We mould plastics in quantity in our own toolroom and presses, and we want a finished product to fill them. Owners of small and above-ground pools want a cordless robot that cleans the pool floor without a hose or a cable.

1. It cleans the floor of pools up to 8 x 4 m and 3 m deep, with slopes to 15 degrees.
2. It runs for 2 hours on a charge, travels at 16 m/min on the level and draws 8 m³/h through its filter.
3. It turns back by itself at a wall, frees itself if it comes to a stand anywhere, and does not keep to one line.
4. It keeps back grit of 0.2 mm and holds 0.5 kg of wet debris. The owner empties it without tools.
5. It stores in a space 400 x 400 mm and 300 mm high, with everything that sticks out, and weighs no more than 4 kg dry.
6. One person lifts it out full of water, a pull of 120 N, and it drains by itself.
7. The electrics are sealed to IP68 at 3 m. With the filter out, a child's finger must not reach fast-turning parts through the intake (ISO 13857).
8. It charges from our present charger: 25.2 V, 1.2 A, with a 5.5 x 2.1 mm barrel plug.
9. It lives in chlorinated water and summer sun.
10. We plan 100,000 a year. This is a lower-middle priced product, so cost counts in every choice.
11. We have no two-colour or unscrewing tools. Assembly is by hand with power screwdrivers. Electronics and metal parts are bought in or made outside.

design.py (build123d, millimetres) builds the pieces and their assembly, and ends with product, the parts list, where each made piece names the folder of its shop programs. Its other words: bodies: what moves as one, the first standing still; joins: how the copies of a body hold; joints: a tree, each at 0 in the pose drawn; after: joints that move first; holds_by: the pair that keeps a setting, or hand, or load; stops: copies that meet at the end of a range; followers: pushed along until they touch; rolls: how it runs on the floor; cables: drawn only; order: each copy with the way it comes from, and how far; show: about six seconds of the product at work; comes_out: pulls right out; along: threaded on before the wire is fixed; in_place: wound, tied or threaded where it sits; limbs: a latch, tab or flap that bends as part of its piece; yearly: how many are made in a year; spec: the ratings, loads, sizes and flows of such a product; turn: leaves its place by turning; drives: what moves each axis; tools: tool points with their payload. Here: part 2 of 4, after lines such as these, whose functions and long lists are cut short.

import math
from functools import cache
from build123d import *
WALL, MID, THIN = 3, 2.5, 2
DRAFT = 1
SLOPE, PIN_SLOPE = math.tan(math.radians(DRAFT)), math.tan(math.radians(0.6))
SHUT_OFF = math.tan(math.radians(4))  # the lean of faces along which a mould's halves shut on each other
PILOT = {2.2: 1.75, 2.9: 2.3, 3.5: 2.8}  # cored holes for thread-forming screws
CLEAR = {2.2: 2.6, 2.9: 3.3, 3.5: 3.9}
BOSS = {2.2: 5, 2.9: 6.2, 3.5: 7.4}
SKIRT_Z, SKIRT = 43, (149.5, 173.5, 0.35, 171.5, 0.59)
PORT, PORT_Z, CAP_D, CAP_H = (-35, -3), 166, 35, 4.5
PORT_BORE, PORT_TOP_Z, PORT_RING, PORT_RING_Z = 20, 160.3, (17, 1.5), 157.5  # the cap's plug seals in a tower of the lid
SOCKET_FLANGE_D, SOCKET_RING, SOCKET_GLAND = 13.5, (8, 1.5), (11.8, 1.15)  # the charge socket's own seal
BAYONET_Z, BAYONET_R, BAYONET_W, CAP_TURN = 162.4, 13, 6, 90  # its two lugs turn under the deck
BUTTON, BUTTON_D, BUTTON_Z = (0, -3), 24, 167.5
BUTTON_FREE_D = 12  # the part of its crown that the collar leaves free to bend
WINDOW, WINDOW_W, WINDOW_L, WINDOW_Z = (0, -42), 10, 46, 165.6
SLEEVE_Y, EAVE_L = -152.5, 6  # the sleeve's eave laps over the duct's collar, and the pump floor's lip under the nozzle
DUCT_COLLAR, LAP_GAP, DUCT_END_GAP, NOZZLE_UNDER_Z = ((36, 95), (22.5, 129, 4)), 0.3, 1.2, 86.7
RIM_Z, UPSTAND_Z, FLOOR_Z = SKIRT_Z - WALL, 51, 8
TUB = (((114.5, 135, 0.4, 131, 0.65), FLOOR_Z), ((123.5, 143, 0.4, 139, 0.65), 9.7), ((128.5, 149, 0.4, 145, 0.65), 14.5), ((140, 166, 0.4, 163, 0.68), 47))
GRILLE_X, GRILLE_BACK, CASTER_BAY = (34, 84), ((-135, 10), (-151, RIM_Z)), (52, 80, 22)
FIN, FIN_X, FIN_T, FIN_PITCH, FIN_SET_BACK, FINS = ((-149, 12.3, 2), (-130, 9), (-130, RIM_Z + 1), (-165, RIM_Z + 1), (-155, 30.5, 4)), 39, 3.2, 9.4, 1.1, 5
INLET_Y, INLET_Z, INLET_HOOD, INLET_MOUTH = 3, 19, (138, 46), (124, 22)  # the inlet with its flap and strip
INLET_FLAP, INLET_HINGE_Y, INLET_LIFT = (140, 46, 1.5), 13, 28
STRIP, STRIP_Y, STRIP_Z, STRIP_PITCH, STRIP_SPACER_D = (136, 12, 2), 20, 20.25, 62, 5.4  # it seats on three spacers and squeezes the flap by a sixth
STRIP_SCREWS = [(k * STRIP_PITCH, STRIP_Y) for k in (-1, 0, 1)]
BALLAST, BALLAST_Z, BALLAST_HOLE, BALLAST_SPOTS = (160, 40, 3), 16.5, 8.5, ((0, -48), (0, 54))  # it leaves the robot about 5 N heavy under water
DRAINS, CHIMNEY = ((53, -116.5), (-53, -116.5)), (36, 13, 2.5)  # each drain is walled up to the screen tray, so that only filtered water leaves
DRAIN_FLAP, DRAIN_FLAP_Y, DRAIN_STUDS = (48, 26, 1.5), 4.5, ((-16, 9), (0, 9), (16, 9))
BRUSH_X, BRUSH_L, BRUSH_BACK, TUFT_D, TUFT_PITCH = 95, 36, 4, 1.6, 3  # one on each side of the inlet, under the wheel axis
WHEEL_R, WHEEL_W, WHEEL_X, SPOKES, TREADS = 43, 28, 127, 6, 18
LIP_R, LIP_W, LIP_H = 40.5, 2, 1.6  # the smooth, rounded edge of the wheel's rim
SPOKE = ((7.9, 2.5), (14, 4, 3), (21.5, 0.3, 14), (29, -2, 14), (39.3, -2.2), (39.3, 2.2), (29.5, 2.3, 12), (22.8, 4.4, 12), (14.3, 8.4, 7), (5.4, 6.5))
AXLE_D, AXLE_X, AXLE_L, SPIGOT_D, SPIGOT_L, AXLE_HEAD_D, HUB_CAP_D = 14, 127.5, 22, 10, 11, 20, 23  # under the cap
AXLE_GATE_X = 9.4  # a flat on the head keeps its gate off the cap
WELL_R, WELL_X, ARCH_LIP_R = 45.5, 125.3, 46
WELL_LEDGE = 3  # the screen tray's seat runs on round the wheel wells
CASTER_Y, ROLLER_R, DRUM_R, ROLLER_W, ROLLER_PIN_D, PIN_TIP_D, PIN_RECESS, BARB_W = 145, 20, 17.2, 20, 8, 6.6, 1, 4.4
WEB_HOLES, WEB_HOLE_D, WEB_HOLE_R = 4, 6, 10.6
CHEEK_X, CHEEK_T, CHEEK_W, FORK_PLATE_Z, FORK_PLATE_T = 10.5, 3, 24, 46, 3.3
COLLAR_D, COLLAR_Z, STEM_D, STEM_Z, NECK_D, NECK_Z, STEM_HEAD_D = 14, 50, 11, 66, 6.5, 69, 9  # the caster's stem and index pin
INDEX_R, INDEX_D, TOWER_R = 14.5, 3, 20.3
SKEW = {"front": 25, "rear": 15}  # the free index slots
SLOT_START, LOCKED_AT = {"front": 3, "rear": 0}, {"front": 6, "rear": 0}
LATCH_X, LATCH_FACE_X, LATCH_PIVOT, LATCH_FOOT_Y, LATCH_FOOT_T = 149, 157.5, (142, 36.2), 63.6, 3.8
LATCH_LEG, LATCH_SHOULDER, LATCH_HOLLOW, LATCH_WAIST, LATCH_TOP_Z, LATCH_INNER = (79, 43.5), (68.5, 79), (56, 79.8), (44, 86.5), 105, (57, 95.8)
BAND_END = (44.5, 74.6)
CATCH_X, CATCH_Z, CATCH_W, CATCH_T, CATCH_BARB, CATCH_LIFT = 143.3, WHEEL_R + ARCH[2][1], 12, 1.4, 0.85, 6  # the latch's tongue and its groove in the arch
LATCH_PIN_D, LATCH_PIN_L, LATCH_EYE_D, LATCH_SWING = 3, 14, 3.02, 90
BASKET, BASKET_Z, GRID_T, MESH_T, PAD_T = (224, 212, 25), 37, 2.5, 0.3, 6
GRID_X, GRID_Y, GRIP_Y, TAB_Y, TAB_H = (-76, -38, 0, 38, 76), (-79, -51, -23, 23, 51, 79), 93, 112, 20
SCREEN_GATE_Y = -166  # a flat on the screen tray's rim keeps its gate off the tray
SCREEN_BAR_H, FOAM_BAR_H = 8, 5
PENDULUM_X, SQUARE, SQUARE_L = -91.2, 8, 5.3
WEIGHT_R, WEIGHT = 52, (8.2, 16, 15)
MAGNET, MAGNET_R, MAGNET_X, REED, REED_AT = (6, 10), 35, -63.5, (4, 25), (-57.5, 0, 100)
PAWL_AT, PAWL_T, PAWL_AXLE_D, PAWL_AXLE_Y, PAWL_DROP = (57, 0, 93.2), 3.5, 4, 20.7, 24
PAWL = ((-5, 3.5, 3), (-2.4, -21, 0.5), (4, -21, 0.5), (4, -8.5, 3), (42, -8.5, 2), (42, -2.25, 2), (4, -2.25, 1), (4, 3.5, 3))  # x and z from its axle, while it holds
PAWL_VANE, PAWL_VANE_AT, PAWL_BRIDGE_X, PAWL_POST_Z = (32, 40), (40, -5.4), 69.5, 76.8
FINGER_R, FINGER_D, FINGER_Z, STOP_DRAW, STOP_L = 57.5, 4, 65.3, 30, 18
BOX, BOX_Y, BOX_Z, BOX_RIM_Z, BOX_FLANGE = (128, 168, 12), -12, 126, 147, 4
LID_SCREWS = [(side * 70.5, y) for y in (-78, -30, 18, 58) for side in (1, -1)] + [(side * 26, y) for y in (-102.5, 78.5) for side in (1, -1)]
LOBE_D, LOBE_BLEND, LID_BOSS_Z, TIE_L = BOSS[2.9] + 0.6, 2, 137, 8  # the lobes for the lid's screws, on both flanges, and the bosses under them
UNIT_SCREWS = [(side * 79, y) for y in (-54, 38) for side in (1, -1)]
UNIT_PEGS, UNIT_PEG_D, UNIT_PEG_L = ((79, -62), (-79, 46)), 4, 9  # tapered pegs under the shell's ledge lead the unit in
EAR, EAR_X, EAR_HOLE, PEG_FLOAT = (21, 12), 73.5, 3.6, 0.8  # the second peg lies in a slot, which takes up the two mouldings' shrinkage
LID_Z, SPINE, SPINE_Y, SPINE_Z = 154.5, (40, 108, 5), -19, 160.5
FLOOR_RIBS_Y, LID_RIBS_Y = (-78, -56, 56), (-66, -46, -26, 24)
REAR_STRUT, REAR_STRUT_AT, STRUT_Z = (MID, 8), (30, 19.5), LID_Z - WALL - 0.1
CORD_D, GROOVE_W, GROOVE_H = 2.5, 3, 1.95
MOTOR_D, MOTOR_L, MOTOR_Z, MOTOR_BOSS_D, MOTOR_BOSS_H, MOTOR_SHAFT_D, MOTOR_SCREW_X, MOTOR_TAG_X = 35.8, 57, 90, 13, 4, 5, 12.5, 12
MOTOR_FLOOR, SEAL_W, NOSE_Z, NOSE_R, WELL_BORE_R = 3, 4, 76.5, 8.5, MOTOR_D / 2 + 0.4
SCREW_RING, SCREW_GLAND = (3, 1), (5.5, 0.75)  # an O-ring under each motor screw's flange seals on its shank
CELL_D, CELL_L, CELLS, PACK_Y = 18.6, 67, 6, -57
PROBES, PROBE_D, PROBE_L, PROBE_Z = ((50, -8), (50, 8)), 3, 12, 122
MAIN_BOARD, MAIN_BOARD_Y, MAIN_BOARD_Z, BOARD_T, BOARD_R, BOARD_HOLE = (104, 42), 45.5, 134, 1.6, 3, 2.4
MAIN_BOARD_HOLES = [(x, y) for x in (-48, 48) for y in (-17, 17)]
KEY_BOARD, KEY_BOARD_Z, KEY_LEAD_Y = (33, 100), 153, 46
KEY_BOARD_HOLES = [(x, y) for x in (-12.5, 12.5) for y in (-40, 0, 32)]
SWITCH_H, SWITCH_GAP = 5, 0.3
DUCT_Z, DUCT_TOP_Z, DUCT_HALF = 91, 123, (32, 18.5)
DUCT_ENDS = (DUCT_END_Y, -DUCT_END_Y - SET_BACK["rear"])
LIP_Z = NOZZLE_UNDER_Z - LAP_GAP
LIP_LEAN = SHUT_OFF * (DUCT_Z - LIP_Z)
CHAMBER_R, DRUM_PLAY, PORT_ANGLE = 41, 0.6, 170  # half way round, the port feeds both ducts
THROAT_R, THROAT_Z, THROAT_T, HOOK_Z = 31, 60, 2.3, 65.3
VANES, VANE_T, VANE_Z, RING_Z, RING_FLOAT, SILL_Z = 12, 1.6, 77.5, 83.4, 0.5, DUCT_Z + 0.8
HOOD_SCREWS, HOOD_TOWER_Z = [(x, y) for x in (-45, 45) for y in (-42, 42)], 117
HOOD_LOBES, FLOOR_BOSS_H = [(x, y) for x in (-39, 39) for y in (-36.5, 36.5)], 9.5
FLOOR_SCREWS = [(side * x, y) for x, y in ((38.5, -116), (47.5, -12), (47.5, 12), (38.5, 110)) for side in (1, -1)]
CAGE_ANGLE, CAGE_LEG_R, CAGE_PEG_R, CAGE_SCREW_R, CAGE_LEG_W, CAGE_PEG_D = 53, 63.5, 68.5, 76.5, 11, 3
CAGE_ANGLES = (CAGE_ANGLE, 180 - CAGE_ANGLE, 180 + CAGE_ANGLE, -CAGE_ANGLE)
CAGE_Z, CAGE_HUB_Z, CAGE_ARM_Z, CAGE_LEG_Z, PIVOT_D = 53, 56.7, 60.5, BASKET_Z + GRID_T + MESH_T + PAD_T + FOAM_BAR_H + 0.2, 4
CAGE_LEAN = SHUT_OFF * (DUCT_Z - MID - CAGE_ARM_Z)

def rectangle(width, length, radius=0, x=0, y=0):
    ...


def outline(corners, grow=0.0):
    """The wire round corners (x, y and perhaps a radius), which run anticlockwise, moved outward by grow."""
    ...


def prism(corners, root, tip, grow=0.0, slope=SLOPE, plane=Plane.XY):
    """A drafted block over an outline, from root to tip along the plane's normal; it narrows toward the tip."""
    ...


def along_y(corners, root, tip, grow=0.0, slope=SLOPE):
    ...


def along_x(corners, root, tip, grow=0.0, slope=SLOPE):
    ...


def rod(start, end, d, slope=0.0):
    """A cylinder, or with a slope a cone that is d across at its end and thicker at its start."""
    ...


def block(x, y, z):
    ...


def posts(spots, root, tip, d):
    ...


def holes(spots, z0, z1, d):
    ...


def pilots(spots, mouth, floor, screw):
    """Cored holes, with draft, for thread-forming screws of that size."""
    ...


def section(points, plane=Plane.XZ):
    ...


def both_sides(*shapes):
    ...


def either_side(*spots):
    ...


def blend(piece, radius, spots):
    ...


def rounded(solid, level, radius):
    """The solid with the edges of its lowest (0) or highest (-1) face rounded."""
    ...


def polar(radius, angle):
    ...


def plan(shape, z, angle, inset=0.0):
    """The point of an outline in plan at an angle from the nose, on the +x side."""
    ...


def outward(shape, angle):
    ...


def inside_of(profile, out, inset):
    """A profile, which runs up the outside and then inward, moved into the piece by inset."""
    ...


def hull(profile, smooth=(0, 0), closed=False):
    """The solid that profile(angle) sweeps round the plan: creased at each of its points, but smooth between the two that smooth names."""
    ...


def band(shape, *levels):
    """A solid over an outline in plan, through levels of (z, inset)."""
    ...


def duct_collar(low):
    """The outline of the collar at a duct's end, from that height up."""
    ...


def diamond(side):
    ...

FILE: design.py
def make_pendulum():
    """It rights the paddle, and holds the magnet before the reed sensor while the paddle is upright."""
    plate, boss, pocket = PENDULUM_X + MID, PENDULUM_X - WEIGHT[2] + 0.1, MAGNET_X - MAGNET[1]
    with BuildPart() as pendulum:
        with BuildSketch(Plane.YZ.offset(PENDULUM_X)):
            with Locations((0, 0), (0, -WEIGHT_R)):
                Circle(8)
            with Locations((0, -WEIGHT_R / 2)):
                Rectangle(12, WEIGHT_R)
        extrude(amount=MID)
        add([rod((plate, 0, 0), (plate + SQUARE_L, 0, 0), 15.6, SLOPE), rod((plate, 0, 0), (PENDULUM_X + 14.5, 0, 0), BOSS[2.9], SLOPE)])
        add([rod((plate, 0, -MAGNET_R), (MAGNET_X, 0, -MAGNET_R), MAGNET[0] + 3.4, PIN_SLOPE), rod((PENDULUM_X, 0, -WEIGHT_R), (boss, 0, -WEIGHT_R), WEIGHT[0] - 0.55, PIN_SLOPE)])
        add([rod((MAGNET_X, 0, -MAGNET_R), (pocket, 0, -MAGNET_R), MAGNET[0] + 0.08, PIN_SLOPE), rod((PENDULUM_X, 0, -MAGNET_R), (pocket - THIN, 0, -MAGNET_R), MAGNET[0] - 0.6, PIN_SLOPE)], mode=Mode.SUBTRACT)
        add([rod((boss, 0, -WEIGHT_R), (boss + 9.5, 0, -WEIGHT_R), PILOT[3.5] - 0.1, PIN_SLOPE), rod((plate, 0, -WEIGHT_R), (boss + 9.5, 0, -WEIGHT_R), 3.5, PIN_SLOPE)], mode=Mode.SUBTRACT)
        add([along_x(diamond(SQUARE), PENDULUM_X + SQUARE_L, PENDULUM_X - 1, slope=-PIN_SLOPE), rod((PENDULUM_X + SQUARE_L, 0, 0), (PENDULUM_X + 15, 0, 0), PILOT[2.9] - 0.1, PIN_SLOPE)], mode=Mode.SUBTRACT)
    return pendulum.part


def make_pawl():
    """Drawn as it holds: its arm lies under the hood's bridge. The vane's weight drops it, and the water on the vane keeps it up while the diverter rebounds from the finger."""
    (length, width), finger = PAWL_VANE, FINGER_R - PAWL_AT[0]
    with BuildPart() as pawl:
        with BuildSketch(Plane.XZ):
            add(Face(outline(PAWL)))
        extrude(amount=PAWL_T / 2, both=True)
        add([rod((0, 0, 0), (0, way * PAWL_AXLE_Y, 0), PAWL_AXLE_D, PIN_SLOPE) for way in (1, -1)])
        add(rod((finger, 0, PAWL[1][1] + 4), (finger, 0, FINGER_Z - PAWL_AT[2]), FINGER_D))
        add([along_y(rectangle(length, MID, 0.8, *PAWL_VANE_AT), 0, way * width / 2, slope=PIN_SLOPE) for way in (1, -1)])
    return pawl.part


def tub(inset):
    def profile(angle):
        points = [plan(TUB[0][0], FLOOR_Z, angle, 20), *(plan(shape, z, angle) for shape, z in TUB)]
        points = inside_of(points, outward(TUB[1][0], angle), inset)[1:]
        points[0].Z, points[-1].Z = FLOOR_Z + inset, TUB[-1][1]
        return points

    return hull(profile, (0, 2))


def wheel_well(grow):
    radius = WELL_R + grow
    edge = [Edge.make_three_point_arc((radius, WHEEL_R), (0, WHEEL_R + radius), (-radius, WHEEL_R)), *Wire.make_polygon([(-radius, WHEEL_R), (-radius - 1, -5), (radius + 1, -5), (radius, WHEEL_R)], close=False).edges()]
    inner = Plane.YZ.offset(WELL_X - 5) * Wire(edge)
    outer = Plane.YZ.offset(WELL_X + 45) * Wire(edge).translate((0, -WHEEL_R)).transform_geometry(Matrix([[1.016, 0, 0, 0], [0, 1.016, 0, WHEEL_R], [0, 0, 1.016, 0], [0, 0, 0, 1]]))
    return Solid.make_loft([inner, outer], ruled=True) & prism(rectangle(100, 140, 0, WELL_X + 50), -6, 100, grow + 49 * SLOPE)


def under_tray(grow, rim_z):
    """The room under the tray, grown by so much."""
    (y0, z0), (y1, z1) = GRILLE_BACK
    lean = (y1 - y0) / (z1 - z0)
    back = [(-180, 0), (y0 - lean * z0 + grow * math.hypot(1, lean), 0), (y1 + grow * math.hypot(1, lean) + lean * (rim_z - z1), rim_z), (-180, rim_z)]
    grille = along_x(back, 0, 100, slope=0) & prism(rectangle(GRILLE_X[1] - GRILLE_X[0], 200, 0, sum(GRILLE_X) / 2, -140), 0, 50, grow + 0.4)
    casters = [prism(rectangle(*CASTER_BAY, 0, -CASTER_Y - 15), 0, rim_z, grow + 0.7), rod((0, -CASTER_Y, 30), (0, -CASTER_Y, FORK_PLATE_Z + grow), 2 * (TOWER_R + grow), SLOPE)]
    hood = prism(rectangle(*INLET_HOOD, 8, 0, INLET_Y), 0, INLET_Z - WALL + grow, grow + 0.6, 2 * SLOPE)
    ledge = prism(rectangle(60, 2 * WELL_R, 0, WELL_X + 30), 0, rim_z, grow + WELL_LEDGE + 0.7)
    return (block((-190, 190), (-215, 215), (-20, rim_z)) - tub(grow)).fuse(*both_sides(wheel_well(grow), ledge, grille), *casters, *(c.rotate(Axis.Z, 180) for c in casters), hood)


def latch_spots(offsets):
    return [(side * LATCH_PIVOT[0], way * (LATCH_FOOT_Y + offset)) for side in (1, -1) for way in (1, -1) for offset in offsets]


def from_well(tip_x, d, slope=SLOPE):
    """A round boss on the wheel axis, from within the well's stepped wall."""
    return rod((WELL_X - WELL_LEDGE - WALL / 2, 0, WHEEL_R), (tip_x, 0, WHEEL_R), d, slope) - block((0, WELL_X - WALL / 2), (-20, 20), (RIM_Z + WALL / 2, 60))


def chimney():
    """The wall round a drain, blended inside and out into a patch of the floor."""
    bore, floor = rectangle(*CHIMNEY), FLOOR_Z + WALL
    with BuildPart(mode=Mode.PRIVATE) as wall:
        add(prism(bore, FLOOR_Z + 1, floor, 2 * THIN, 0))
        add(prism(bore, FLOOR_Z + 1, SKIRT_Z, THIN + 0.3, PIN_SLOPE))
        fillet(wall.edges(Select.NEW), THIN / 2)
        add(rounded(prism(bore, SKIRT_Z, floor, 0, PIN_SLOPE), 0, THIN / 2), mode=Mode.SUBTRACT)
    return wall.part


def make_tray():
    with BuildPart() as tray:
        add(under_tray(WALL, SKIRT_Z) & band(SKIRT, (0, 7), (RIM_Z - 0.3, 1.1), (SKIRT_Z + 0.1, 1), (100, 2.4)))
        add(band(SKIRT, (SKIRT_Z - 1, WALL + 0.75), (UPSTAND_Z, WALL + 1.05)) - band(SKIRT, (SKIRT_Z - 2, WALL + 2.9), (UPSTAND_Z + 1, WALL + 2.7)))
        add(posts([(0, -CASTER_Y), (0, CASTER_Y)], FORK_PLATE_Z + 1, STEM_Z - 0.1, STEM_D + 4.6) + posts([(0, -CASTER_Y), (0, CASTER_Y)], FORK_PLATE_Z + 1, COLLAR_Z + WALL, COLLAR_D + 4.6))
        add([prism(rectangle(9, 17, 0, x, y), RIM_Z, SKIRT_Z, slope=0) for x, y in latch_spots([0])])
        add(under_tray(0, RIM_Z), mode=Mode.SUBTRACT)
        inlet_side, rim = INLET_Y + INLET_HOOD[1] / 2, [plan(TUB[-1][0], RIM_Z, angle, MID) for angle in (50, 130)]
        ledges = [(WELL_X - WELL_LEDGE, way * y, z) for y, z in ((WELL_R / 2, RIM_Z), (WELL_R + WELL_LEDGE, RIM_Z - 12)) for way in (1, -1)]
        bays = [(0, way * (CASTER_Y - CASTER_BAY[0] / 2), RIM_Z) for way in (1, -1)]
        blend(tray, WALL / 2, either_side(*rim, *ledges, (WELL_X, 0, WHEEL_R + WELL_R)) + bays)  # radii under the rim, in the wheel wells and in the caster bays
        blend(tray, WALL / 2, [(0, inlet_side, INLET_Z - WALL), (0, inlet_side + WALL, FLOOR_Z + WALL)])
        face_x, end_y, bay_x = WELL_X - WELL_LEDGE - WALL, WELL_R + WELL_LEDGE + WALL, CASTER_BAY[0] / 2 + WALL
        blend(tray, 1.5 * WALL, either_side(*((face_x, way * end_y, RIM_Z - 12) for way in (1, -1))))  # radii round the feet of the wells and the bays
        blend(tray, WALL / 2, either_side((face_x, 0, FLOOR_Z + WALL), *((WELL_X + 2, way * end_y, RIM_Z - 10) for way in (1, -1))))
        blend(tray, 1, [(0, bay_x - CASTER_Y, FLOOR_Z + WALL), *either_side((bay_x, CASTER_Y + 4, RIM_Z - 9))])
        for k in range(FINS):
            fin = along_x(FIN, 0, 100, slope=0).translate((0, k * FIN_SET_BACK, k * 0.3)) & prism(rectangle(FIN_T, 60, 0, FIN_X + k * FIN_PITCH, -150), RIM_Z + 1, 0, slope=PIN_SLOPE)
            add(both_sides(fin - under_grille()))
        back = [sum(pair) / 2 for pair in zip(*GRILLE_BACK)]
        blend(tray, 1, either_side(*((FIN_X + k * FIN_PITCH + way * FIN_T / 2, *back) for k in range(FINS) for way in (1, -1))))  # radii at the fins' roots and in the caster towers
        blend(tray, 1, [(0, way * (CASTER_Y + TOWER_R), FORK_PLATE_Z) for way in (1, -1)])
        for way, end in ((-1, "front"), (1, "rear")):  # caster seats, with a free slot and a locking hole for the index pin
            add([rod((0, way * CASTER_Y, FORK_PLATE_Z), (0, way * CASTER_Y, top), d + 0.3, PIN_SLOPE) for top, d in ((COLLAR_Z + 0.05, COLLAR_D), (STEM_Z, STEM_D))], mode=Mode.SUBTRACT)
            with BuildSketch(Plane((0, way * CASTER_Y, FORK_PLATE_Z))):
                start = 180 - 90 * way + SLOT_START[end]
                SlotArc(Edge.make_circle(INDEX_R, start_angle=start, end_angle=start + SKEW[end]), INDEX_D + 0.2)
                with Locations(polar(INDEX_R, LOCKED_AT[end] - 90 * way)):
                    Circle(INDEX_D / 2 + 0.1)
            extrude(amount=WALL, mode=Mode.SUBTRACT)
        thrust_ring = from_well(AXLE_X, AXLE_D + 4.2) - rod((AXLE_X + 1, 0, WHEEL_R), (WELL_X - WELL_LEDGE - 2, 0, WHEEL_R), AXLE_D + 0.2, SLOPE)
        add(both_sides(thrust_ring, from_well(AXLE_X + SPIGOT_L, SPIGOT_D - 0.5)))
        add(both_sides(rod((AXLE_X + SPIGOT_L, 0, WHEEL_R), (WELL_X + 1, 0, WHEEL_R), PILOT[3.5] - 0.12, PIN_SLOPE)), mode=Mode.SUBTRACT)
        add([prism(rectangle(8.4, 3.6, 0, x, y), RIM_Z + 0.5, LATCH_PIVOT[1] - 3.6) for x, y in latch_spots([-4, 4])])  # latch eyes
        add([rod((x, y - 7, LATCH_PIVOT[1]), (x, y + 7, LATCH_PIVOT[1]), LATCH_EYE_D) for x, y in latch_spots([0])], mode=Mode.SUBTRACT)
        add(posts(STRIP_SCREWS, INLET_Z - 1, STRIP_Z, STRIP_SPACER_D))
        add(posts(STRIP_SCREWS, INLET_Z - 1, FLOOR_Z + 2, BOSS[2.9]) + posts(BALLAST_SPOTS, FLOOR_Z + 1, BALLAST_Z + BALLAST[2] - 0.1, BALLAST_HOLE - 0.6))
        for x, y in BALLAST_SPOTS:  # bearers and locating lugs for the ballast
            add([prism(rectangle(1.8, BALLAST[1] - 2, 0, u, y), FLOOR_Z + 1, BALLAST_Z) for u in (-65, -10, 10, 65)])
            add([prism(rectangle(10, 1.8, 0, u, y + math.copysign(BALLAST[1] / 2 + 1.2, y)), FLOOR_Z + 1, BALLAST_Z + BALLAST[2] - 1) for u in (-72, 72)])
        socket = rectangle(BRUSH_L, BRUSH_BACK, 0, BRUSH_X)
        add(both_sides(prism(socket, FLOOR_Z + 1, FLOOR_Z + BRUSH_BACK + THIN, THIN)))
        add(both_sides(prism(socket, FLOOR_Z - 1, FLOOR_Z + BRUSH_BACK, -0.04, 0)), mode=Mode.SUBTRACT)
        with Locations(*DRAINS):
            add(chimney())
        with BuildSketch(Plane((0, INLET_Y - 6, INLET_Z))):
            RectangleRounded(*INLET_MOUTH, 8)
        extrude(amount=-WALL, mode=Mode.SUBTRACT)
        with BuildSketch(Plane.XY.offset(FLOOR_Z)):  # drain slots
            with Locations(*DRAINS):
                with GridLocations(8.5, 0, 4, 1):
                    SlotOverall(11, 5, rotation=90)
        extrude(amount=WALL, mode=Mode.SUBTRACT)
        holes([(x + u, y + DRAIN_FLAP_Y + v) for x, y in DRAINS for u, v in DRAIN_STUDS], FLOOR_Z, FLOOR_Z + WALL, 3)
        pilots(STRIP_SCREWS, STRIP_Z, STRIP_Z - 8.7, 2.9)
        pilots(BALLAST_SPOTS, BALLAST_Z + BALLAST[2], FLOOR_Z + 1.8, 3.5)
    return tray.part


def under_grille():
    """What lies behind the middle of the grille's back wall."""
    (y0, z0), (y1, z1) = GRILLE_BACK
    lean = (y1 - y0) / (z1 - z0)
    return along_x([(y0 - lean * z0 + 1.4, 0), (0, 0), (0, 50), (y0 + lean * (50 - z0) + 1.4, 50)], 0, 100, slope=0)


def make_inlet_flap():
    width, length, thick = INLET_FLAP
    with BuildPart() as flap:
        with BuildSketch(Plane((0, INLET_Y, 0))) as leaf:
            Rectangle(width, length)
            fillet(leaf.vertices().group_by(Axis.Y)[0], 14)
        extrude(amount=thick)
        with BuildSketch(Plane((0, INLET_Y - 7, thick))):  # stiffening ribs
            RectangleRounded(width - 6, 27, 11)
            RectangleRounded(width - 9, 24, 9.5, mode=Mode.SUBTRACT)
            with GridLocations(22, 0, 5, 1):
                Rectangle(1.5, 25)
        extrude(amount=1)
        holes(STRIP_SCREWS, 0, thick, STRIP_SPACER_D + 0.2)
    return flap.part


def make_clamp_strip():
    with BuildPart() as strip:
        with BuildSketch():
            RectangleRounded(*STRIP[:2], 2)
            with GridLocations(STRIP_PITCH, 0, len(STRIP_SCREWS), 1):
                Circle(CLEAR[2.9] / 2, mode=Mode.SUBTRACT)
        extrude(amount=STRIP[2])
    return strip.part


def make_ballast():
    with BuildPart() as plate:
        with BuildSketch():
            RectangleRounded(*BALLAST[:2], BALLAST[2])
            Circle(BALLAST_HOLE / 2, mode=Mode.SUBTRACT)
        extrude(amount=BALLAST[2])
    return plate.part


def make_drain_flap():
    """Hangs under the tray's floor: suction shuts it, the water's weight opens it."""
    with BuildPart() as flap:
        with BuildSketch():
            RectangleRounded(*DRAIN_FLAP[:2], 4)
        extrude(amount=-DRAIN_FLAP[2])
        stud = revolve(section([(0, 0), (1.45, 0), (1.45, WALL), (2.1, WALL), (2.1, WALL + 0.5), (1, WALL + 3), (0, WALL + 3)]), mode=Mode.PRIVATE)
        with Locations(*DRAIN_STUDS):
            add(stud)
    return flap.part


def make_wheel():
    bore, web, rim, shoulder = AXLE_D / 2 + 0.15, 11, LIP_R - LIP_W, WHEEL_W - LIP_H
    with BuildPart() as wheel:
        revolve(Plane.XZ * Face(outline([(bore, 1), (bore + 2, 1), (bore + 2.3, web), (WHEEL_R - 3, web), (WHEEL_R - 2.7, 0), (WHEEL_R - 0.7, 0), (WHEEL_R, 4), (WHEEL_R - 0.4, 14), (WHEEL_R - 1.2, 23),
                                         (LIP_R + 0.1, shoulder), (LIP_R, WHEEL_W, 0.8), (rim, WHEEL_W, 0.8), (rim - 0.2, web + WALL), (bore + 2.5, web + WALL), (bore + 2.2, 20), (bore + 0.2, 20)])))
        spoke = prism(SPOKE, web + 1, WHEEL_W, slope=0.7 * SLOPE)
        spoke -= along_y([(0, 19.5), (12.3, 19.5), (14.5, 23), (27, 26.5), (33, 27), (34, 25.6), (41, 25.6), (41, 30), (0, 30)], -12, 12, slope=0)
        with PolarLocations(0, SPOKES, 17):
            add(spoke)
        groove = along_y([(WHEEL_R - 1, 8), (WHEEL_R + 2, 6), (WHEEL_R + 2, shoulder), (LIP_R + 0.2, shoulder), (WHEEL_R - 2.1, 22), (WHEEL_R - 1.4, 15)], -3, 3, slope=0)
        groove &= prism(rectangle(20, 3.6, 0, WHEEL_R), WHEEL_W + 2, 5)
        with PolarLocations(0, TREADS):
            add(groove, mode=Mode.SUBTRACT)
    return wheel.part


def make_axle():
    radius, bore, head = AXLE_D / 2, SPIGOT_D / 2, AXLE_HEAD_D / 2
    with BuildPart() as axle:
        revolve(section([(bore, 0.1), (radius - 0.4, 0.1), (radius, 0.6), (radius + 0.2, AXLE_L - 2.1), (head - 0.7, AXLE_L - 2.1), (head - 0.7, AXLE_L - 1.1), (head, AXLE_L - 1.1), (head, AXLE_L - 0.4), (head - 0.4, AXLE_L),
                         (bore + 0.1, AXLE_L), (bore, SPIGOT_L + MID), (CLEAR[3.5] / 2, SPIGOT_L + MID), (CLEAR[3.5] / 2, SPIGOT_L), (bore - 0.2, SPIGOT_L)]))
        split(bisect_by=Plane.YZ.offset(AXLE_GATE_X), keep=Keep.BOTTOM)
    return axle.part


def make_hub_cap():
    """Its bead snaps over the axle's head."""
    radius, seat = HUB_CAP_D / 2, AXLE_HEAD_D / 2 + 0.05
    with BuildPart() as cap:
        with BuildSketch(Plane.XZ):
            with BuildLine():
                ThreePointArc((0, 4.2), (radius / 2, 3.5), (radius - 0.1, 1))
                Polyline((radius - 0.1, 1), (radius, -2.1), (seat, -2.1), (seat - 0.4, -1.6), (seat - 0.4, -1.35), (seat, -1.1), (seat, 0), (seat - 1.5, 0), (radius / 2, 1.6), (0, 2.2), (0, 4.2))
            make_face()
        revolve()
    return cap.part


def fork_room():
    """The gap between the cheeks and the hollow of the stem."""
    under = FORK_PLATE_Z - FORK_PLATE_T
    return prism(rectangle(2 * CHEEK_X + 1, 44), -20, under, slope=PIN_SLOPE).fuse(rod((0, 0, under - 1), (0, 0, STEM_Z - 2.5), 5.6, 2 * SLOPE), rod((0, 0, STEM_Z - 3), (0, 0, NECK_Z + 1), 2.6))


def make_caster_fork():
    """The swivel is z and the roller's axis x; the index pin stands toward -y."""
    outer, under = CHEEK_X + CHEEK_T, FORK_PLATE_Z - FORK_PLATE_T
    with BuildPart() as fork:
        with BuildSketch(Plane.YZ.offset(CHEEK_X - 1)):
            with Locations((0, ROLLER_R)):
                Circle(CHEEK_W / 2 - 1)
            Polygon((1 - CHEEK_W / 2, ROLLER_R), (CHEEK_W / 2 - 1, ROLLER_R), (CHEEK_W / 2, under + 1), (-CHEEK_W / 2, under + 1), align=None)
        extrude(amount=CHEEK_T + 1)
        add(along_x([(-1, 28), (1, 28), (1, under + 1), (-1, under + 1)], outer - 1, outer + 1.5, slope=0))
        mirror(about=Plane.YZ)
        plate = along_y([(-20, under), (20, under), (20, FORK_PLATE_Z - 0.7), (0, FORK_PLATE_Z - 0.4), (-20, FORK_PLATE_Z - 0.7)], -20, 20, slope=0)  # clear of the tray: the collar takes the load
        add(plate & rod((0, 0, 40), (0, 0, 50), 2 * TOWER_R - 1.2) & block((-outer - 1.5, outer + 1.5), (-25, 25), (40, 50)))
        revolve(section([(0, under + 1), (COLLAR_D / 2, under + 1), (COLLAR_D / 2, COLLAR_Z - 0.1), (STEM_D / 2, COLLAR_Z), (STEM_D / 2, STEM_Z - 0.6), (STEM_D / 2 - 0.5, STEM_Z - 0.1), (NECK_D / 2, STEM_Z), (NECK_D / 2, NECK_Z),
                         (STEM_HEAD_D / 2, NECK_Z + 0.05), (STEM_HEAD_D / 2, NECK_Z + 1.5), (STEM_HEAD_D / 2 - 1.5, NECK_Z + 3), (0, NECK_Z + 3.1)]))
        add(rod((0, -INDEX_R, under + 1), (0, -INDEX_R, FORK_PLATE_Z + 7), INDEX_D))
        add(fork_room(), mode=Mode.SUBTRACT)
        add([rod((x0, 0, ROLLER_R), (x1, 0, ROLLER_R), d) for x0, x1, d in ((-20, 0, ROLLER_PIN_D + 0.1), (0, 20, PIN_TIP_D + 0.1), (outer - PIN_RECESS, 20, 11))], mode=Mode.SUBTRACT)
    return fork.part


def make_caster_roller():
    """It runs on the larger rim only, beside the swivel's axis, so bumps swing the fork within its slot and vary the track."""
    half, bore = ROLLER_W / 2, ROLLER_PIN_D / 2 + 0.15
    with BuildPart() as roller:
        revolve(section([(bore, 0), (bore + 0.1, -half), (bore + 2, -half), (bore + 2.2, -1), (DRUM_R - 2.3, -1), (DRUM_R - 2.1, -half), (ROLLER_R - 0.6, -half), (ROLLER_R, 0.7 - half), (ROLLER_R - 0.1, 2 - half), (DRUM_R + 1, 2.8 - half), (DRUM_R + 0.2, 4 - half),
                         (DRUM_R - 0.1, half - 0.5), (DRUM_R - 0.6, half), (DRUM_R - 2.1, half), (DRUM_R - 2.3, 1), (bore + 2.2, 1), (bore + 2, half), (bore + 0.1, half)]))
        with PolarLocations(WEB_HOLE_R, WEB_HOLES):
            Hole(WEB_HOLE_D / 2)
    return roller.part


def make_roller_pin():
    head, barb, radius, tip = -CHEEK_X - CHEEK_T, CHEEK_X + CHEEK_T - PIN_RECESS + 0.1, ROLLER_PIN_D / 2, PIN_TIP_D / 2
    with BuildPart() as pin:
        revolve(section([(head - 2.2, 0), (head - 1.9, 4), (head - 1, 6.5), (head - 0.1, 6.6), (head, radius), (CHEEK_X - 0.6, radius), (CHEEK_X, tip), (barb, tip), (barb + 0.05, tip + 0.55), (barb + 0.6, tip + 0.55),
                         (barb + 3, tip - 0.6), (barb + 3.1, 0)], Plane.XY), Axis.X)
        rim = rod((barb, 0, 0), (barb + 4, 0, 0), 4 * tip) - rod((barb, 0, 0), (barb + 4, 0, 0), 2 * tip)
        add(rim - block((0, 20), (-10, 10), (-BARB_W / 2, BARB_W / 2)), mode=Mode.SUBTRACT)  # a barb only where the prongs can close
        add([prism(rectangle(40, THIN, 0, head + 21), 0, way * 6, slope=-SLOPE) for way in (1, -1)], mode=Mode.SUBTRACT)  # the split that lets the barb pass
    return pin.part


def make_caster_catch():
    """Sprung jaws in the stem's groove, with a tab to pull them off."""
    with BuildPart() as catch:
        with BuildSketch():
            Circle(NECK_D / 2 + 2.8)
            with Locations((0, 10)):
                RectangleRounded(11, 16, 3)
            Circle(NECK_D / 2 + 0.05, mode=Mode.SUBTRACT)
            Polygon((NECK_D / 2 - 0.4, 0), (0.4 - NECK_D / 2, 0), (0.4 - NECK_D / 2, -2.2), (-4.7, -6.5), (4.7, -6.5), (NECK_D / 2 - 0.4, -2.2), align=None, mode=Mode.SUBTRACT)
            with Locations((0, 4.5)):
                SlotOverall(9, 5, rotation=90, mode=Mode.SUBTRACT)
        extrude(amount=NECK_Z - STEM_Z - 0.2)
    return catch.part


def latch_outline(x, inset):
    half = [(y + u * inset, z + v * inset) for (y, z), u, v in (((LATCH_INNER[0], LATCH_LEG[1]), 1, 1), (LATCH_LEG, -1.35, 1), (LATCH_SHOULDER, -0.75, -1), (LATCH_HOLLOW, -0.25, -1), (LATCH_WAIST, -0.7, -0.7))]
    edges = [Edge.make_three_point_arc((y, z), (0, middle), (-y, z)) for (y, z), middle in ((half[0], LATCH_INNER[1] + inset), (half[-1], LATCH_TOP_Z - inset))]
    for points in (half, [(-y, z) for y, z in half]):
        edges += [*Wire.make_polygon(points[:3], close=False).edges(), Edge.make_three_point_arc(*points[2:])]
    return Plane.YZ.offset(x) * Wire(edges)


def latch_band(x, inset):
    """The section of the band that lies on the shell's arch."""
    inner, outer = (BAND_END[0] - 0.8 * inset, BAND_END[1] + 1.2 * inset), (BAND_END[0] + 1.4 - 2 * inset, BAND_END[1] + 1.1)
    arcs = [Edge.make_three_point_arc((y, z), (0, LATCH_INNER[1] + middle), (-y, z)) for (y, z), middle in ((inner, 0.1 + inset), (outer, 1.9 - inset))]
    return Plane.YZ.offset(x) * Wire(arcs + [Edge.make_line(arcs[0] @ end, arcs[1] @ end) for end in (0, 1)])


def tongue_window():
    return along_x(rectangle(CATCH_W + 2.8, 5, 0, 0, LATCH_INNER[1] + 0.5), CATCH_X, LATCH_FACE_X - MID)


def tongue_width():
    return along_x(rectangle(CATCH_W, 16, 0, 0, CATCH_Z), LATCH_FACE_X - MID + 1, CATCH_X - 1)

def make_latch():
    (x, z), (tab_y, tab_z), root, half = LATCH_PIVOT, LATCH_SHOULDER, LATCH_FACE_X - MID, LATCH_FOOT_T / 2
    with BuildPart() as latch:
        add(Solid.make_loft([latch_outline(LATCH_X, 0), latch_outline(LATCH_FACE_X - 0.8, 0.25), latch_outline(LATCH_FACE_X, 1)], ruled=True))
        tab = prism([(LATCH_X - 5.5, tab_y + 3, 1.5), (LATCH_X - 5.6, tab_y - 13), (LATCH_X, tab_y - 13.2), (LATCH_X + 6, tab_y - 2), (LATCH_X, tab_y + 3.2)], tab_z - 4, tab_z + 3, slope=0)
        tab &= along_y([(LATCH_X - 7, tab_z - 2.2), (LATCH_X, tab_z - 2.4), (LATCH_X + 7, tab_z - 2.2), (LATCH_X + 7, tab_z + 0.4), (LATCH_X, tab_z + 1), (LATCH_X - 7, tab_z + 0.5)], 0, 90, slope=0)
        add([tab, tab.mirror(Plane.XZ)])
        pocket = Solid.make_loft([latch_outline(CATCH_X - 1, 1.85), latch_outline(root, 2.2)], ruled=True)
        add(pocket.fillet(MID / 2, pocket.faces().sort_by(Axis.X)[-1].edges()), mode=Mode.SUBTRACT)
        add(Solid.make_loft([latch_band(LATCH_X, 0), latch_band(CATCH_X + 0.7, 0.1)], ruled=True))
        add(tongue_window(), mode=Mode.SUBTRACT)
        under = CATCH_Z + 0.1
        tongue = along_y([(CATCH_X, under + CATCH_T - 0.1), (CATCH_X, under), (CATCH_X + 0.8, CATCH_Z - CATCH_BARB), (CATCH_X + 1.6, CATCH_Z - CATCH_BARB), (CATCH_X + 2.7, under), (root + 1, under + 0.1), (root + 1, under + CATCH_T + 0.1)], -CATCH_W, CATCH_W, slope=0)
        add(tongue & tongue_width())
        heel = RIM_Z - z  # meets the tray's rim when the latch is open
        foot = along_y([(x - heel, z - 3.4), (LATCH_X, z - 3.5), (LATCH_FACE_X - 1.4, z + 1.5, 5), (LATCH_FACE_X - 0.9, LATCH_LEG[1] + 1), (LATCH_X, LATCH_LEG[1] + 1), (LATCH_X, z + 3.5), (x - 3.5, z + 3.4, 3.2)], 50, 80, slope=0)
        foot &= prism([(x - 6, LATCH_FOOT_Y - half + 0.15), (LATCH_X, LATCH_FOOT_Y - half), (x + 17, LATCH_FOOT_Y - half + 0.15), (x + 17, LATCH_FOOT_Y + half - 0.15), (LATCH_X, LATCH_FOOT_Y + half), (x - 6, LATCH_FOOT_Y + half - 0.15)], 20, 50, slope=0)
        add([foot, foot.mirror(Plane.XZ)])
        add(rod((x, -90, z), (x, 90, z), LATCH_PIN_D + 0.2), mode=Mode.SUBTRACT)
    return latch.part


def grid_bars(root, tip, inset, thick):
    return [prism(rectangle(thick, BASKET[1] - inset, 0, x), root, tip) for x in GRID_X] + [prism(rectangle(BASKET[0] - inset, thick, 0, 0, y), root, tip) for y in GRID_Y]


def screen_form(inset):
    """The screen tray's rim as a solid, less inset, with notches for the wheel wells and the caster towers."""
    notches = both_sides(prism(rectangle(60, 2 * (WELL_R + WALL) + 1.8, 0, WELL_X - WALL + 29.4), SKIRT_Z - 1, UPSTAND_Z + 1, inset + 0.2))
    notches += [prism(rectangle(2 * (TOWER_R + WALL) + 1.2, 100, TOWER_R + WALL, 0, way * (CASTER_Y + 49.4 - TOWER_R - WALL)), SKIRT_Z - 1, UPSTAND_Z + 1, inset + 0.2) for way in (1, -1)]
    return band(SKIRT, (SKIRT_Z + inset, WALL + 3.3 + inset), (UPSTAND_Z, WALL + 3.1 + inset * 0.85)).cut(*notches)


def make_screen_tray():
    with BuildPart() as tray:
        add(screen_form(0))
        add([screen_form(MID), prism(rectangle(160, 10, 0, 0, SCREEN_GATE_Y - 5), UPSTAND_Z, SKIRT_Z, slope=-SLOPE)], mode=Mode.SUBTRACT)
        add(prism(rectangle(*BASKET), SKIRT_Z + 1, BASKET_Z))
        add(prism(rectangle(*BASKET), SKIRT_Z + 3, BASKET_Z + GRID_T, -MID), mode=Mode.SUBTRACT)
        add(prism(rectangle(*BASKET), BASKET_Z + GRID_T, BASKET_Z, -7), mode=Mode.SUBTRACT)
        add(grid_bars(BASKET_Z + GRID_T, BASKET_Z, 10, THIN))
        add(grid_bars(BASKET_Z + GRID_T, BASKET_Z + GRID_T - SCREEN_BAR_H, 10, THIN)[len(GRID_X):])  # the cross bars clear the inlet flap, and are deeper
        add([prism(rectangle(30, MID, 1, 0, way * TAB_Y), SKIRT_Z + 1, UPSTAND_Z + TAB_H, slope=PIN_SLOPE) for way in (1, -1)])  # tabs to lift it by
        add([prism(rectangle(*CHIMNEY, x, y), SKIRT_Z + MID, SKIRT_Z) for x, y in DRAINS], mode=Mode.SUBTRACT)
    return tray.part


def make_screen_mesh():
    """Woven 180 micron cloth, welded on the screen tray's grid; drawn without its pores"""
    with BuildPart() as mesh:
        with BuildSketch():
            RectangleRounded(BASKET[0] - 6, BASKET[1] - 6, BASKET[2] - 3)
        extrude(amount=MESH_T)
    return mesh.part


def make_foam_pad():
    """Open-cell foam; drawn without its pores"""
    with BuildPart() as pad:
        with BuildSketch():
            RectangleRounded(BASKET[0] - 10.5, BASKET[1] - 10.5, BASKET[2] - 5)
        extrude(amount=PAD_T)
    return pad.part


def make_foam_tray():
    """Lies upside down over the pad."""
    low = BASKET_Z + GRID_T + MESH_T
    with BuildPart() as tray:
        add(prism(rectangle(*BASKET), low, low + PAD_T + THIN, -3))
        add(prism(rectangle(*BASKET), low, low + PAD_T, -5), mode=Mode.SUBTRACT)
        add(prism(rectangle(*BASKET), low + PAD_T, low + PAD_T + THIN, -9), mode=Mode.SUBTRACT)
        add(grid_bars(low + PAD_T, low + PAD_T + FOAM_BAR_H, 12, MID))
        for way in (1, -1):
            add(prism(rectangle(2 * GRID_X[-2], 14, 0, 0, way * GRIP_Y), low + PAD_T, low + PAD_T + THIN))
            add(prism(rectangle(40, MID, 0, 0, way * GRIP_Y), low + PAD_T + 1, DUCT_Z - MID - 0.2, slope=PIN_SLOPE))
    return tray.part


def box_outline():
    return rectangle(*BOX, 0, BOX_Y)


def flange_sketch():
    with BuildSketch(Plane.XY.offset(BOX_RIM_Z)) as flange:
        with Locations((0, BOX_Y)):
            RectangleRounded(BOX[0] + 2 * BOX_FLANGE, BOX[1] + 2 * BOX_FLANGE, BOX[2] + BOX_FLANGE)
        with Locations(*LID_SCREWS):
            Circle(LOBE_D / 2)
        fillet(flange.vertices(Select.LAST), LOBE_BLEND)
    return flange.sketch


def nose_r(z):
    """The outside of the seals' seat, on which the diverter turns."""
    return NOSE_R + PIN_SLOPE * (z - VANE_Z)


def make_dry_housing():
    floor, well, motor_screws = BOX_Z + WALL, WELL_BORE_R, [(side * MOTOR_SCREW_X, 0) for side in (1, -1)]
    with BuildPart() as housing:
        add(rounded(prism(box_outline(), BOX_RIM_Z, BOX_Z), 0, 4))
        extrude(flange_sketch(), -4, taper=DRAFT)
        blend(housing, WALL / 2, [(BOX[0] / 2, BOX_Y, BOX_RIM_Z - 4)])
        add(posts(LID_SCREWS, BOX_RIM_Z - 1, LID_BOSS_Z, BOSS[2.9]))
        for x, y in LID_SCREWS:  # a rib ties each boss to the wall
            tie = rectangle(TIE_L, THIN, 0, x - math.copysign(TIE_L / 2, x), y) if abs(x) > BOX[0] / 2 else rectangle(THIN, TIE_L, 0, x, y - math.copysign(TIE_L / 2, y))
            add(prism(tie, BOX_RIM_Z - 1, LID_BOSS_Z))
        with BuildSketch(Plane.XY.offset(BOX_RIM_Z)):  # ears for the shell's ledge
            with Locations(*((math.copysign(EAR_X, x), y) for x, y in [*UNIT_SCREWS, *UNIT_PEGS])):
                RectangleRounded(*EAR, 2)
        extrude(amount=-WALL)
        add(rounded(prism(box_outline(), BOX_RIM_Z, floor, -WALL), 0, WALL / 2), mode=Mode.SUBTRACT)
        add(prism(box_outline(), BOX_RIM_Z, BOX_RIM_Z - GROOVE_H, 0.5 + GROOVE_W / 2, 0) - prism(box_outline(), BOX_RIM_Z, BOX_RIM_Z - GROOVE_H, 0.5 - GROOVE_W / 2, 0), mode=Mode.SUBTRACT)
        revolve(section([(0, floor), (well + MID + 0.6, floor), (well + MID, MOTOR_Z - 1), (well + 0.8, MOTOR_Z - MOTOR_FLOOR), (nose_r(MOTOR_Z - MOTOR_FLOOR), MOTOR_Z - MOTOR_FLOOR), (NOSE_R, VANE_Z),
                         (NOSE_R - 1, NOSE_Z), (0, NOSE_Z)]))
        add(prism(rectangle(THIN, 2 * NOSE_R + 4), MOTOR_Z - MOTOR_FLOOR + 1, RING_Z + RING_FLOAT))  # two ribs keep the diverter's ring down
        seals = MOTOR_Z - MOTOR_BOSS_H - 2 * SEAL_W
        revolve(section([(0, floor), (well + 0.6, floor), (well, MOTOR_Z), (MOTOR_BOSS_D / 2 + 0.6, MOTOR_Z), (MOTOR_BOSS_D / 2 + 0.02, MOTOR_Z - 1), (MOTOR_BOSS_D / 2 - 0.1, seals), (4, seals), (4, NOSE_Z), (0, NOSE_Z)]), mode=Mode.SUBTRACT)
        blend(housing, 1, [(0, well + MID + 0.6, BOX_Z), (0, well, MOTOR_Z)])  # both corners of the motor's well
        holes(motor_screws, MOTOR_Z - MOTOR_FLOOR, MOTOR_Z, 3.2)
        holes(motor_screws, MOTOR_Z - MOTOR_FLOOR, MOTOR_Z - MOTOR_FLOOR + SCREW_GLAND[1], SCREW_GLAND[0])
        add(posts([REED_AT[:2]], BOX_Z + 2, REED_AT[2] - THIN, REED[0] + 3.6))
        add(rod((*REED_AT[:2], floor + 1), REED_AT, REED[0] + 0.05, PIN_SLOPE), mode=Mode.SUBTRACT)  # a blind well for the reed sensor
        board = [(x, y + MAIN_BOARD_Y) for x, y in MAIN_BOARD_HOLES]
        add(posts(HOOD_SCREWS, BOX_Z + 1, HOOD_TOWER_Z, BOSS[2.9]) + posts(board, floor - 1, MAIN_BOARD_Z, BOSS[2.2]) + posts(PROBES, floor - 1, floor + 3, PROBE_D + 3.5))
        add([prism(rectangle(1.6, 40, 0, side * (CELLS * CELL_D / 2 + 1.1), PACK_Y), floor - 1, floor + 10) for side in (1, -1)])  # cradle for the pack
        add(both_sides(prism(rectangle(12, MID, 0, 29, PACK_Y + CELL_L / 2 + 1.6), floor - 1, STRUT_Z)))  # struts that carry the lid against the water's pressure
        add(both_sides(prism(rectangle(*REAR_STRUT, 0, *REAR_STRUT_AT), floor - 1, STRUT_Z, slope=PIN_SLOPE)))  # a second pair behind the motor keeps its well, and the diverter on its nose, upright at depth
        ribs = [rectangle(34, THIN, 0, 45, y) for y in FLOOR_RIBS_Y] + [rectangle(THIN, 82, 0, 54, -52), rectangle(THIN, 58, 0, 54, 40)]
        add(both_sides(*(prism(rib, BOX_Z + 2, BOX_Z - 6) for rib in ribs)))
        add(prism(rectangle(16, THIN, 0, PROBES[0][0] + 3), BOX_Z + 2, BOX_Z - 6))  # it breaks the wet film between the probes
        pilots(HOOD_SCREWS, HOOD_TOWER_Z, BOX_Z + 0.3, 2.9)
        pilots(board, MAIN_BOARD_Z, floor - 0.6, 2.2)
        holes(PROBES, BOX_Z, floor + 3, PROBE_D + 0.1)
        pilots(LID_SCREWS, BOX_RIM_Z, BOX_RIM_Z - 8.3, 2.9)
        holes(UNIT_SCREWS, BOX_RIM_Z, BOX_RIM_Z - WALL, EAR_HOLE)
        holes(UNIT_PEGS[:1], BOX_RIM_Z, BOX_RIM_Z - WALL, UNIT_PEG_D + 0.3)
        (x0, y0), (x1, y1) = UNIT_PEGS
        with BuildSketch(Plane((x1, y1, BOX_RIM_Z))):
            SlotCenterToCenter(2 * PEG_FLOAT, UNIT_PEG_D + 0.3, rotation=math.degrees(math.atan2(y1 - y0, x1 - x0)))
        extrude(amount=-WALL, mode=Mode.SUBTRACT)
    return housing.part


def key_board_screws():
    return [(x, y + SPINE_Y) for x, y in KEY_BOARD_HOLES]


def make_housing_lid():
    top, bore = KEY_BOARD_Z + BOARD_T, PORT_BORE / 2
    with BuildPart() as lid:
        extrude(flange_sketch(), WALL)
        add([prism(box_outline(), BOX_RIM_Z + 1, LID_Z, -0.2), prism(rectangle(*SPINE, 0, SPINE_Y), LID_Z - 1, SPINE_Z)])
        add([prism(box_outline(), BOX_RIM_Z, LID_Z - WALL, -WALL - 0.2), prism(rectangle(*SPINE, 0, SPINE_Y), LID_Z - WALL - 1, SPINE_Z - MID, -MID)], mode=Mode.SUBTRACT)
        add(both_sides(*(prism(rectangle(42, THIN, 0, 39.5, y), LID_Z - 1, LID_Z + 3.5) for y in LID_RIBS_Y)))
        tower = revolve(section([(bore - 0.04, LID_Z - 1), (bore + MID, LID_Z - 1), (bore + MID - 0.1, PORT_TOP_Z), (bore + 0.5, PORT_TOP_Z), (bore + 0.02, PORT_TOP_Z - 1)]), mode=Mode.PRIVATE)
        with Locations(PORT):
            add(tower)
        add(posts(key_board_screws(), SPINE_Z - 1, top, BOSS[2.2]) + posts(key_board_screws(), SPINE_Z - 1, SPINE_Z + 1, BOSS[2.2]))
        pilots(key_board_screws(), top, SPINE_Z - 0.3, 2.2)
        holes([PORT], LID_Z - WALL, LID_Z, 8.2)
        holes([PORT], LID_Z - SOCKET_GLAND[1], LID_Z, SOCKET_GLAND[0])
        holes([BUTTON], SPINE_Z - MID, SPINE_Z, BUTTON_D)
        holes(LID_SCREWS, BOX_RIM_Z, BOX_RIM_Z + WALL, CLEAR[2.9])
        with BuildSketch(Plane((*WINDOW, SPINE_Z))):
            SlotOverall(WINDOW_L - 4, WINDOW_W - 4, rotation=90)
        extrude(amount=-WALL, mode=Mode.SUBTRACT)
    return lid.part


def make_housing_seal():
    with BuildPart() as seal:
        path = outline(rectangle(*BOX), 0.5)
        with BuildSketch(Plane(path @ 0, z_dir=path % 0)):
            Circle(CORD_D / 2)
        sweep(path=path)
    return seal.part


def make_button():
    """A boot: the key board presses the bead of its flange on the lid, and its crown carries the plunger."""
    low, high, radius = KEY_BOARD_Z + BOARD_T, SPINE_Z - MID, BUTTON_D / 2
    plunger = low + SWITCH_H + SWITCH_GAP
    with BuildPart() as button:
        revolve(section([(0, plunger), (2.2, plunger), (2.8, BUTTON_Z - 2), (radius - 2, BUTTON_Z - 2), (radius - 1.8, low), (radius + 3, low), (radius + 3, high), (radius + 2.4, high), (radius + 1.9, high + 0.8),
                         (radius + 1.1, high + 0.8), (radius + 0.6, high), (radius - 0.05, high), (radius - 0.1, BUTTON_Z - 1), (radius - 0.6, BUTTON_Z - 1), (radius - 0.7, BUTTON_Z - 0.3), (radius - 1.1, BUTTON_Z), (6, BUTTON_Z + 0.3), (0, BUTTON_Z + 0.4)]))
    return button.part


def make_button_collar():
    low, top, radius, wall = KEY_BOARD_Z + BOARD_T, BUTTON_Z - 2, BUTTON_D / 2 - 2, 1.5
    with BuildPart() as collar:
        revolve(section([(radius + 0.15 - wall, low), (radius + 0.15, low), (radius - 0.03, top - 0.5), (radius - 0.5, top), (BUTTON_FREE_D / 2 + 0.3, top), (BUTTON_FREE_D / 2, top - 0.3),
                         (BUTTON_FREE_D / 2, top - wall), (radius - wall, top - wall)]))
    return collar.part


def make_light_window():
    with BuildPart() as window:
        with BuildSketch():
            SlotOverall(WINDOW_L + 4, WINDOW_W + 4, rotation=90)
        extrude(amount=1.3)
        with BuildSketch():
            SlotOverall(WINDOW_L, WINDOW_W, rotation=90)
        extrude(amount=WINDOW_Z - SPINE_Z, taper=DRAFT)
        chamfer(window.edges().group_by(Axis.Z)[-1], 0.4)
        with BuildSketch():
            SlotOverall(WINDOW_L - 3.4, WINDOW_W - 3.4, rotation=90)
        extrude(amount=WINDOW_Z - SPINE_Z - 1.7, taper=DRAFT, mode=Mode.SUBTRACT)
    return window.part


def make_port_cap():
    """A quarter turn brings its lugs to the deck's notches."""
    radius, plug, groove, ring_z, tip = CAP_D / 2, PORT_BORE / 2 - 0.15, PORT_RING[0] / 2 + 0.35, PORT_RING_Z - PORT_Z, LID_Z + 0.4 - PORT_Z
    with BuildPart() as cap:
        revolve(section([(0, 1), (plug - 2.8, 1), (plug - 2.6, tip), (plug - 0.5, tip), (plug, tip + 0.6), (plug, ring_z - 1.05), (groove, ring_z - 1), (groove, ring_z + 1), (plug, ring_z + 1.05), (plug, -0.15),
                         (radius, 0.1), (radius - 0.1, 2.2), (radius - 0.7, 2.8), (radius - 2.4, 2.8), (radius - 2.6, CAP_H - 0.4), (radius - 3, CAP_H),
                         (radius - 4.6, CAP_H), (radius - 4.8, CAP_H - 1), (radius - 6.5, CAP_H - 1), (radius - 6.7, CAP_H - 0.4), (radius - 8, CAP_H - 0.4), (radius - 8.2, CAP_H - 1.3), (0, CAP_H - 1.3)]))
        blend(cap, 1.3, [(0, plug - 2.8, 1)])
        blend(cap, 0.8, [(0, plug, 0)])
        with BuildSketch(Plane.XY.offset(CAP_H - 1.3)):  # finger bar
            SlotOverall(13, 2.4)
        extrude(amount=1.8)
        with BuildSketch(Plane.XY.offset(BAYONET_Z - 0.1 - PORT_Z)):
            Rectangle(BAYONET_W, CAP_D)
            Circle(BAYONET_R, mode=Mode.INTERSECT)
            Circle(plug - 1, mode=Mode.SUBTRACT)
        extrude(amount=PORT_TOP_Z + 0.2 - BAYONET_Z)
    return cap.part


def hood_form(inset):
    """Chamber and ducts as one solid, less inset."""
    low, high = DUCT_HALF[0] + MID * 1.1 - inset * 1.1, DUCT_HALF[1] + MID * 0.65 - inset * 0.65
    duct = along_y([(-low, DUCT_Z), (low, DUCT_Z), (high, DUCT_TOP_Z + MID - inset, 5 - inset), (-high, DUCT_TOP_Z + MID - inset, 5 - inset)], DUCT_ENDS[0] - 2, DUCT_ENDS[1] + 2, slope=0)
    chamber = rod((0, 0, DUCT_Z), (0, 0, DUCT_TOP_Z + MID - inset), 2 * (CHAMBER_R + MID - inset) - 1.1, SLOPE)
    return duct.fuse(rounded(chamber, -1, 1.5 * MID - inset))


def cage_spots(radius):
    return [polar(radius, angle) for angle in CAGE_ANGLES]


def pump_flange(z):
    middle, length = sum(DUCT_ENDS) / 2, DUCT_ENDS[1] - DUCT_ENDS[0]
    with BuildSketch(Plane.XY.offset(z)) as flange:
        Circle(CHAMBER_R + 6)
        with Locations((0, middle)):
            Rectangle(2 * DUCT_HALF[0] + 13, length - 2 * EAVE_L - 1)
            Rectangle(2 * DUCT_COLLAR[0][0], length)
        with Locations(*FLOOR_SCREWS):
            Circle(BOSS[2.9] / 2 + 0.3)
        for spot, angle in zip(cage_spots((CAGE_LEG_R + CAGE_SCREW_R) / 2), CAGE_ANGLES):  # seats for the cage's feet
            with Locations(spot):
                SlotCenterToCenter(CAGE_SCREW_R - CAGE_LEG_R, CAGE_LEG_W, rotation=angle)
        with Locations(*((PAWL_AT[0] - 7, way * (PAWL_AXLE_Y - 1.5)) for way in (1, -1))):  # ears for the pawl's axle
            RectangleRounded(24, 8.6, 1)
    return flange.sketch


def pawl_seats(grow):
    """Two blind slots in the hood, which the pump floor closes."""
    return [prism(rectangle(PAWL_AXLE_D + 0.8, 8.4, 0, PAWL_AT[0], way * (PAWL_AXLE_Y - 3.6)), DUCT_Z, 2 * PAWL_AT[2] - DUCT_Z + grow, grow, SHUT_OFF) for way in (1, -1)]


def hood_length():
    """The ducts' open ends lean, as the mould's halves shut across them."""
    return prism(rectangle(160, DUCT_ENDS[1] - DUCT_ENDS[0], 0, 0, sum(DUCT_ENDS) / 2), DUCT_Z, 135, slope=3 * SLOPE)


def make_pump_hood():
    with BuildPart() as hood:
        add(hood_form(0))
        extrude(pump_flange(DUCT_Z), MID)
        with BuildSketch(Plane.XY.offset(DUCT_Z)):
            with Locations((PAWL_BRIDGE_X - 6, 0)):  # a bridge between the ears stops the pawl's arm
                RectangleRounded(17, 2 * PAWL_AXLE_Y + 5.6, 3)
            with Locations((PAWL_BRIDGE_X - 12, 0)):
                RectangleRounded(19, 2 * PAWL_AXLE_Y - 11.6, 2, mode=Mode.SUBTRACT)
            with Locations(*HOOD_LOBES):
                Circle(14.5)
        extrude(amount=MID)
        for y, way in zip(DUCT_ENDS, (1, -1)):  # collars, which lie under the outlet sleeves' eaves
            add(along_y(duct_collar(DUCT_Z), y - way, y + way * 5, slope=0) & prism(rectangle(100, 6, 0, 0, y + way * 1.2), DUCT_Z, 131, slope=PIN_SLOPE))
        add(hood_length(), mode=Mode.INTERSECT)
        add(posts(HOOD_SCREWS, DUCT_Z + 1, HOOD_TOWER_Z, 11.6) + posts(FLOOR_SCREWS + cage_spots(CAGE_SCREW_R), DUCT_Z + 1, DUCT_Z + FLOOR_BOSS_H, BOSS[2.9]))
        add([prism(rectangle(9, 7.6, 0, PAWL_AT[0], way * (PAWL_AXLE_Y - 1.4)), DUCT_Z + 1, PAWL_AT[2] + 4.5) for way in (1, -1)])
        add([hood_form(MID), *posts(HOOD_SCREWS, DUCT_Z, HOOD_TOWER_Z - MID, 8), *pawl_seats(0)], mode=Mode.SUBTRACT)
        roots = [(CHAMBER_R + MID, 0), *((DUCT_HALF[0] + 1.7, y / 2) for y in DUCT_ENDS), *((x - 6, y) for x, y in HOOD_SCREWS if x > 0)]  # radii on the flange and behind the collars
        blend(hood, 1, either_side(*((x, y, DUCT_Z + MID) for x, y in roots)) + [(0, y + way * 4, DUCT_TOP_Z + MID) for y, way in zip(DUCT_ENDS, (1, -1))])
        holes([(0, 0)], DUCT_TOP_Z, DUCT_TOP_Z + MID, MOTOR_D + 7.2)  # centres the hood on the motor's well
        chamfer(hood.edges(Select.LAST).group_by(Axis.Z)[-1], 0.5)
        holes(HOOD_SCREWS, HOOD_TOWER_Z - MID, HOOD_TOWER_Z, CLEAR[2.9])
        holes(cage_spots(CAGE_PEG_R)[::2], DUCT_Z, DUCT_Z + MID, CAGE_PEG_D + 0.2)
        pilots(FLOOR_SCREWS + cage_spots(CAGE_SCREW_R), DUCT_Z, DUCT_Z + FLOOR_BOSS_H, 2.9)
    return hood.part


def make_pump_floor():
    with BuildPart() as floor:
        extrude(pump_flange(DUCT_Z), -MID)
        for y, way in zip(DUCT_ENDS, (1, -1)):  # lips, which lie under the nozzles
            step = [(y + way * u, z) for u, z in ((0, DUCT_Z), (-LIP_LEAN, LIP_Z), (-EAVE_L, LIP_Z), (-EAVE_L, LIP_Z - MID), (MID - LIP_LEAN, LIP_Z - MID), (MID, DUCT_Z))]
            add(along_x(step, -50, 50, slope=0) & prism(rectangle(2 * DUCT_COLLAR[0][0], 30, 0, 0, y), DUCT_Z, LIP_Z - MID))
        add(prism(rectangle(MID, 6, 0, CHAMBER_R + 4.6), DUCT_Z - 1, PAWL_POST_Z))  # the dropped pawl rests on this post
        holes([(0, 0)], DUCT_Z - MID, DUCT_Z, 2 * neck_r(DUCT_Z) + 1)
        holes(FLOOR_SCREWS + cage_spots(CAGE_SCREW_R), DUCT_Z - MID, DUCT_Z, CLEAR[2.9])
        holes(cage_spots(CAGE_PEG_R)[::2], DUCT_Z - MID, DUCT_Z, CAGE_PEG_D + 0.2)
    return floor.part


def make_cage():
    """Carries the diverter's lower pivot under the intake."""
    under, inner, outer, bore = DUCT_Z - MID, CAGE_LEG_R - MID / 2, CAGE_LEG_R + MID / 2, PIVOT_D / 2 + 0.13
    leg = [(inner + 0.15, CAGE_LEG_Z), (outer - 0.15, CAGE_LEG_Z), (outer + CAGE_LEAN, under - MID), (CAGE_SCREW_R + 6, under - MID), (CAGE_SCREW_R + 6, under), (inner + CAGE_LEAN, under), (inner, CAGE_ARM_Z)]
    arm = [(0, CAGE_Z), (CAGE_LEG_R, CAGE_Z), (CAGE_LEG_R, CAGE_ARM_Z), (THROAT_R + 9, CAGE_ARM_Z), (THROAT_R + 6, CAGE_HUB_Z), (0, CAGE_HUB_Z)]
    with BuildPart() as cage:
        with Locations(*(Rot(0, 0, angle) for angle in CAGE_ANGLES)):
            add(along_y(leg, -CAGE_LEG_W, CAGE_LEG_W, slope=0) & prism(rectangle(40, CAGE_LEG_W, 4, CAGE_SCREW_R - 15), under, CAGE_LEG_Z))
            add(along_y(arm, -WALL, WALL, slope=0) & prism(rectangle(200, MID), CAGE_ARM_Z, CAGE_Z))
        add(posts([(0, 0)], CAGE_HUB_Z, CAGE_Z, PIVOT_D + 5))
        revolve(section([(0, CAGE_Z), (bore - 0.04, CAGE_Z), (bore, CAGE_HUB_Z - 0.3), (bore + 0.3, CAGE_HUB_Z), (0, CAGE_HUB_Z)]), mode=Mode.SUBTRACT)
        pegs = cage_spots(CAGE_PEG_R)[::2]
        add([rod((x, y, under), (x, y, DUCT_Z + THIN), CAGE_PEG_D, PIN_SLOPE) for x, y in pegs] + [rod((x, y, DUCT_Z + THIN), (x, y, DUCT_Z + THIN + 0.8), CAGE_PEG_D - 0.8, 0.5) for x, y in pegs])
        holes(cage_spots(CAGE_SCREW_R), under - MID, under, CLEAR[2.9])
    return cage.part


def neck_r(z):
    """The outside of the diverter's throat."""
    return THROAT_R + THROAT_T + PIN_SLOPE * (z - THROAT_Z)
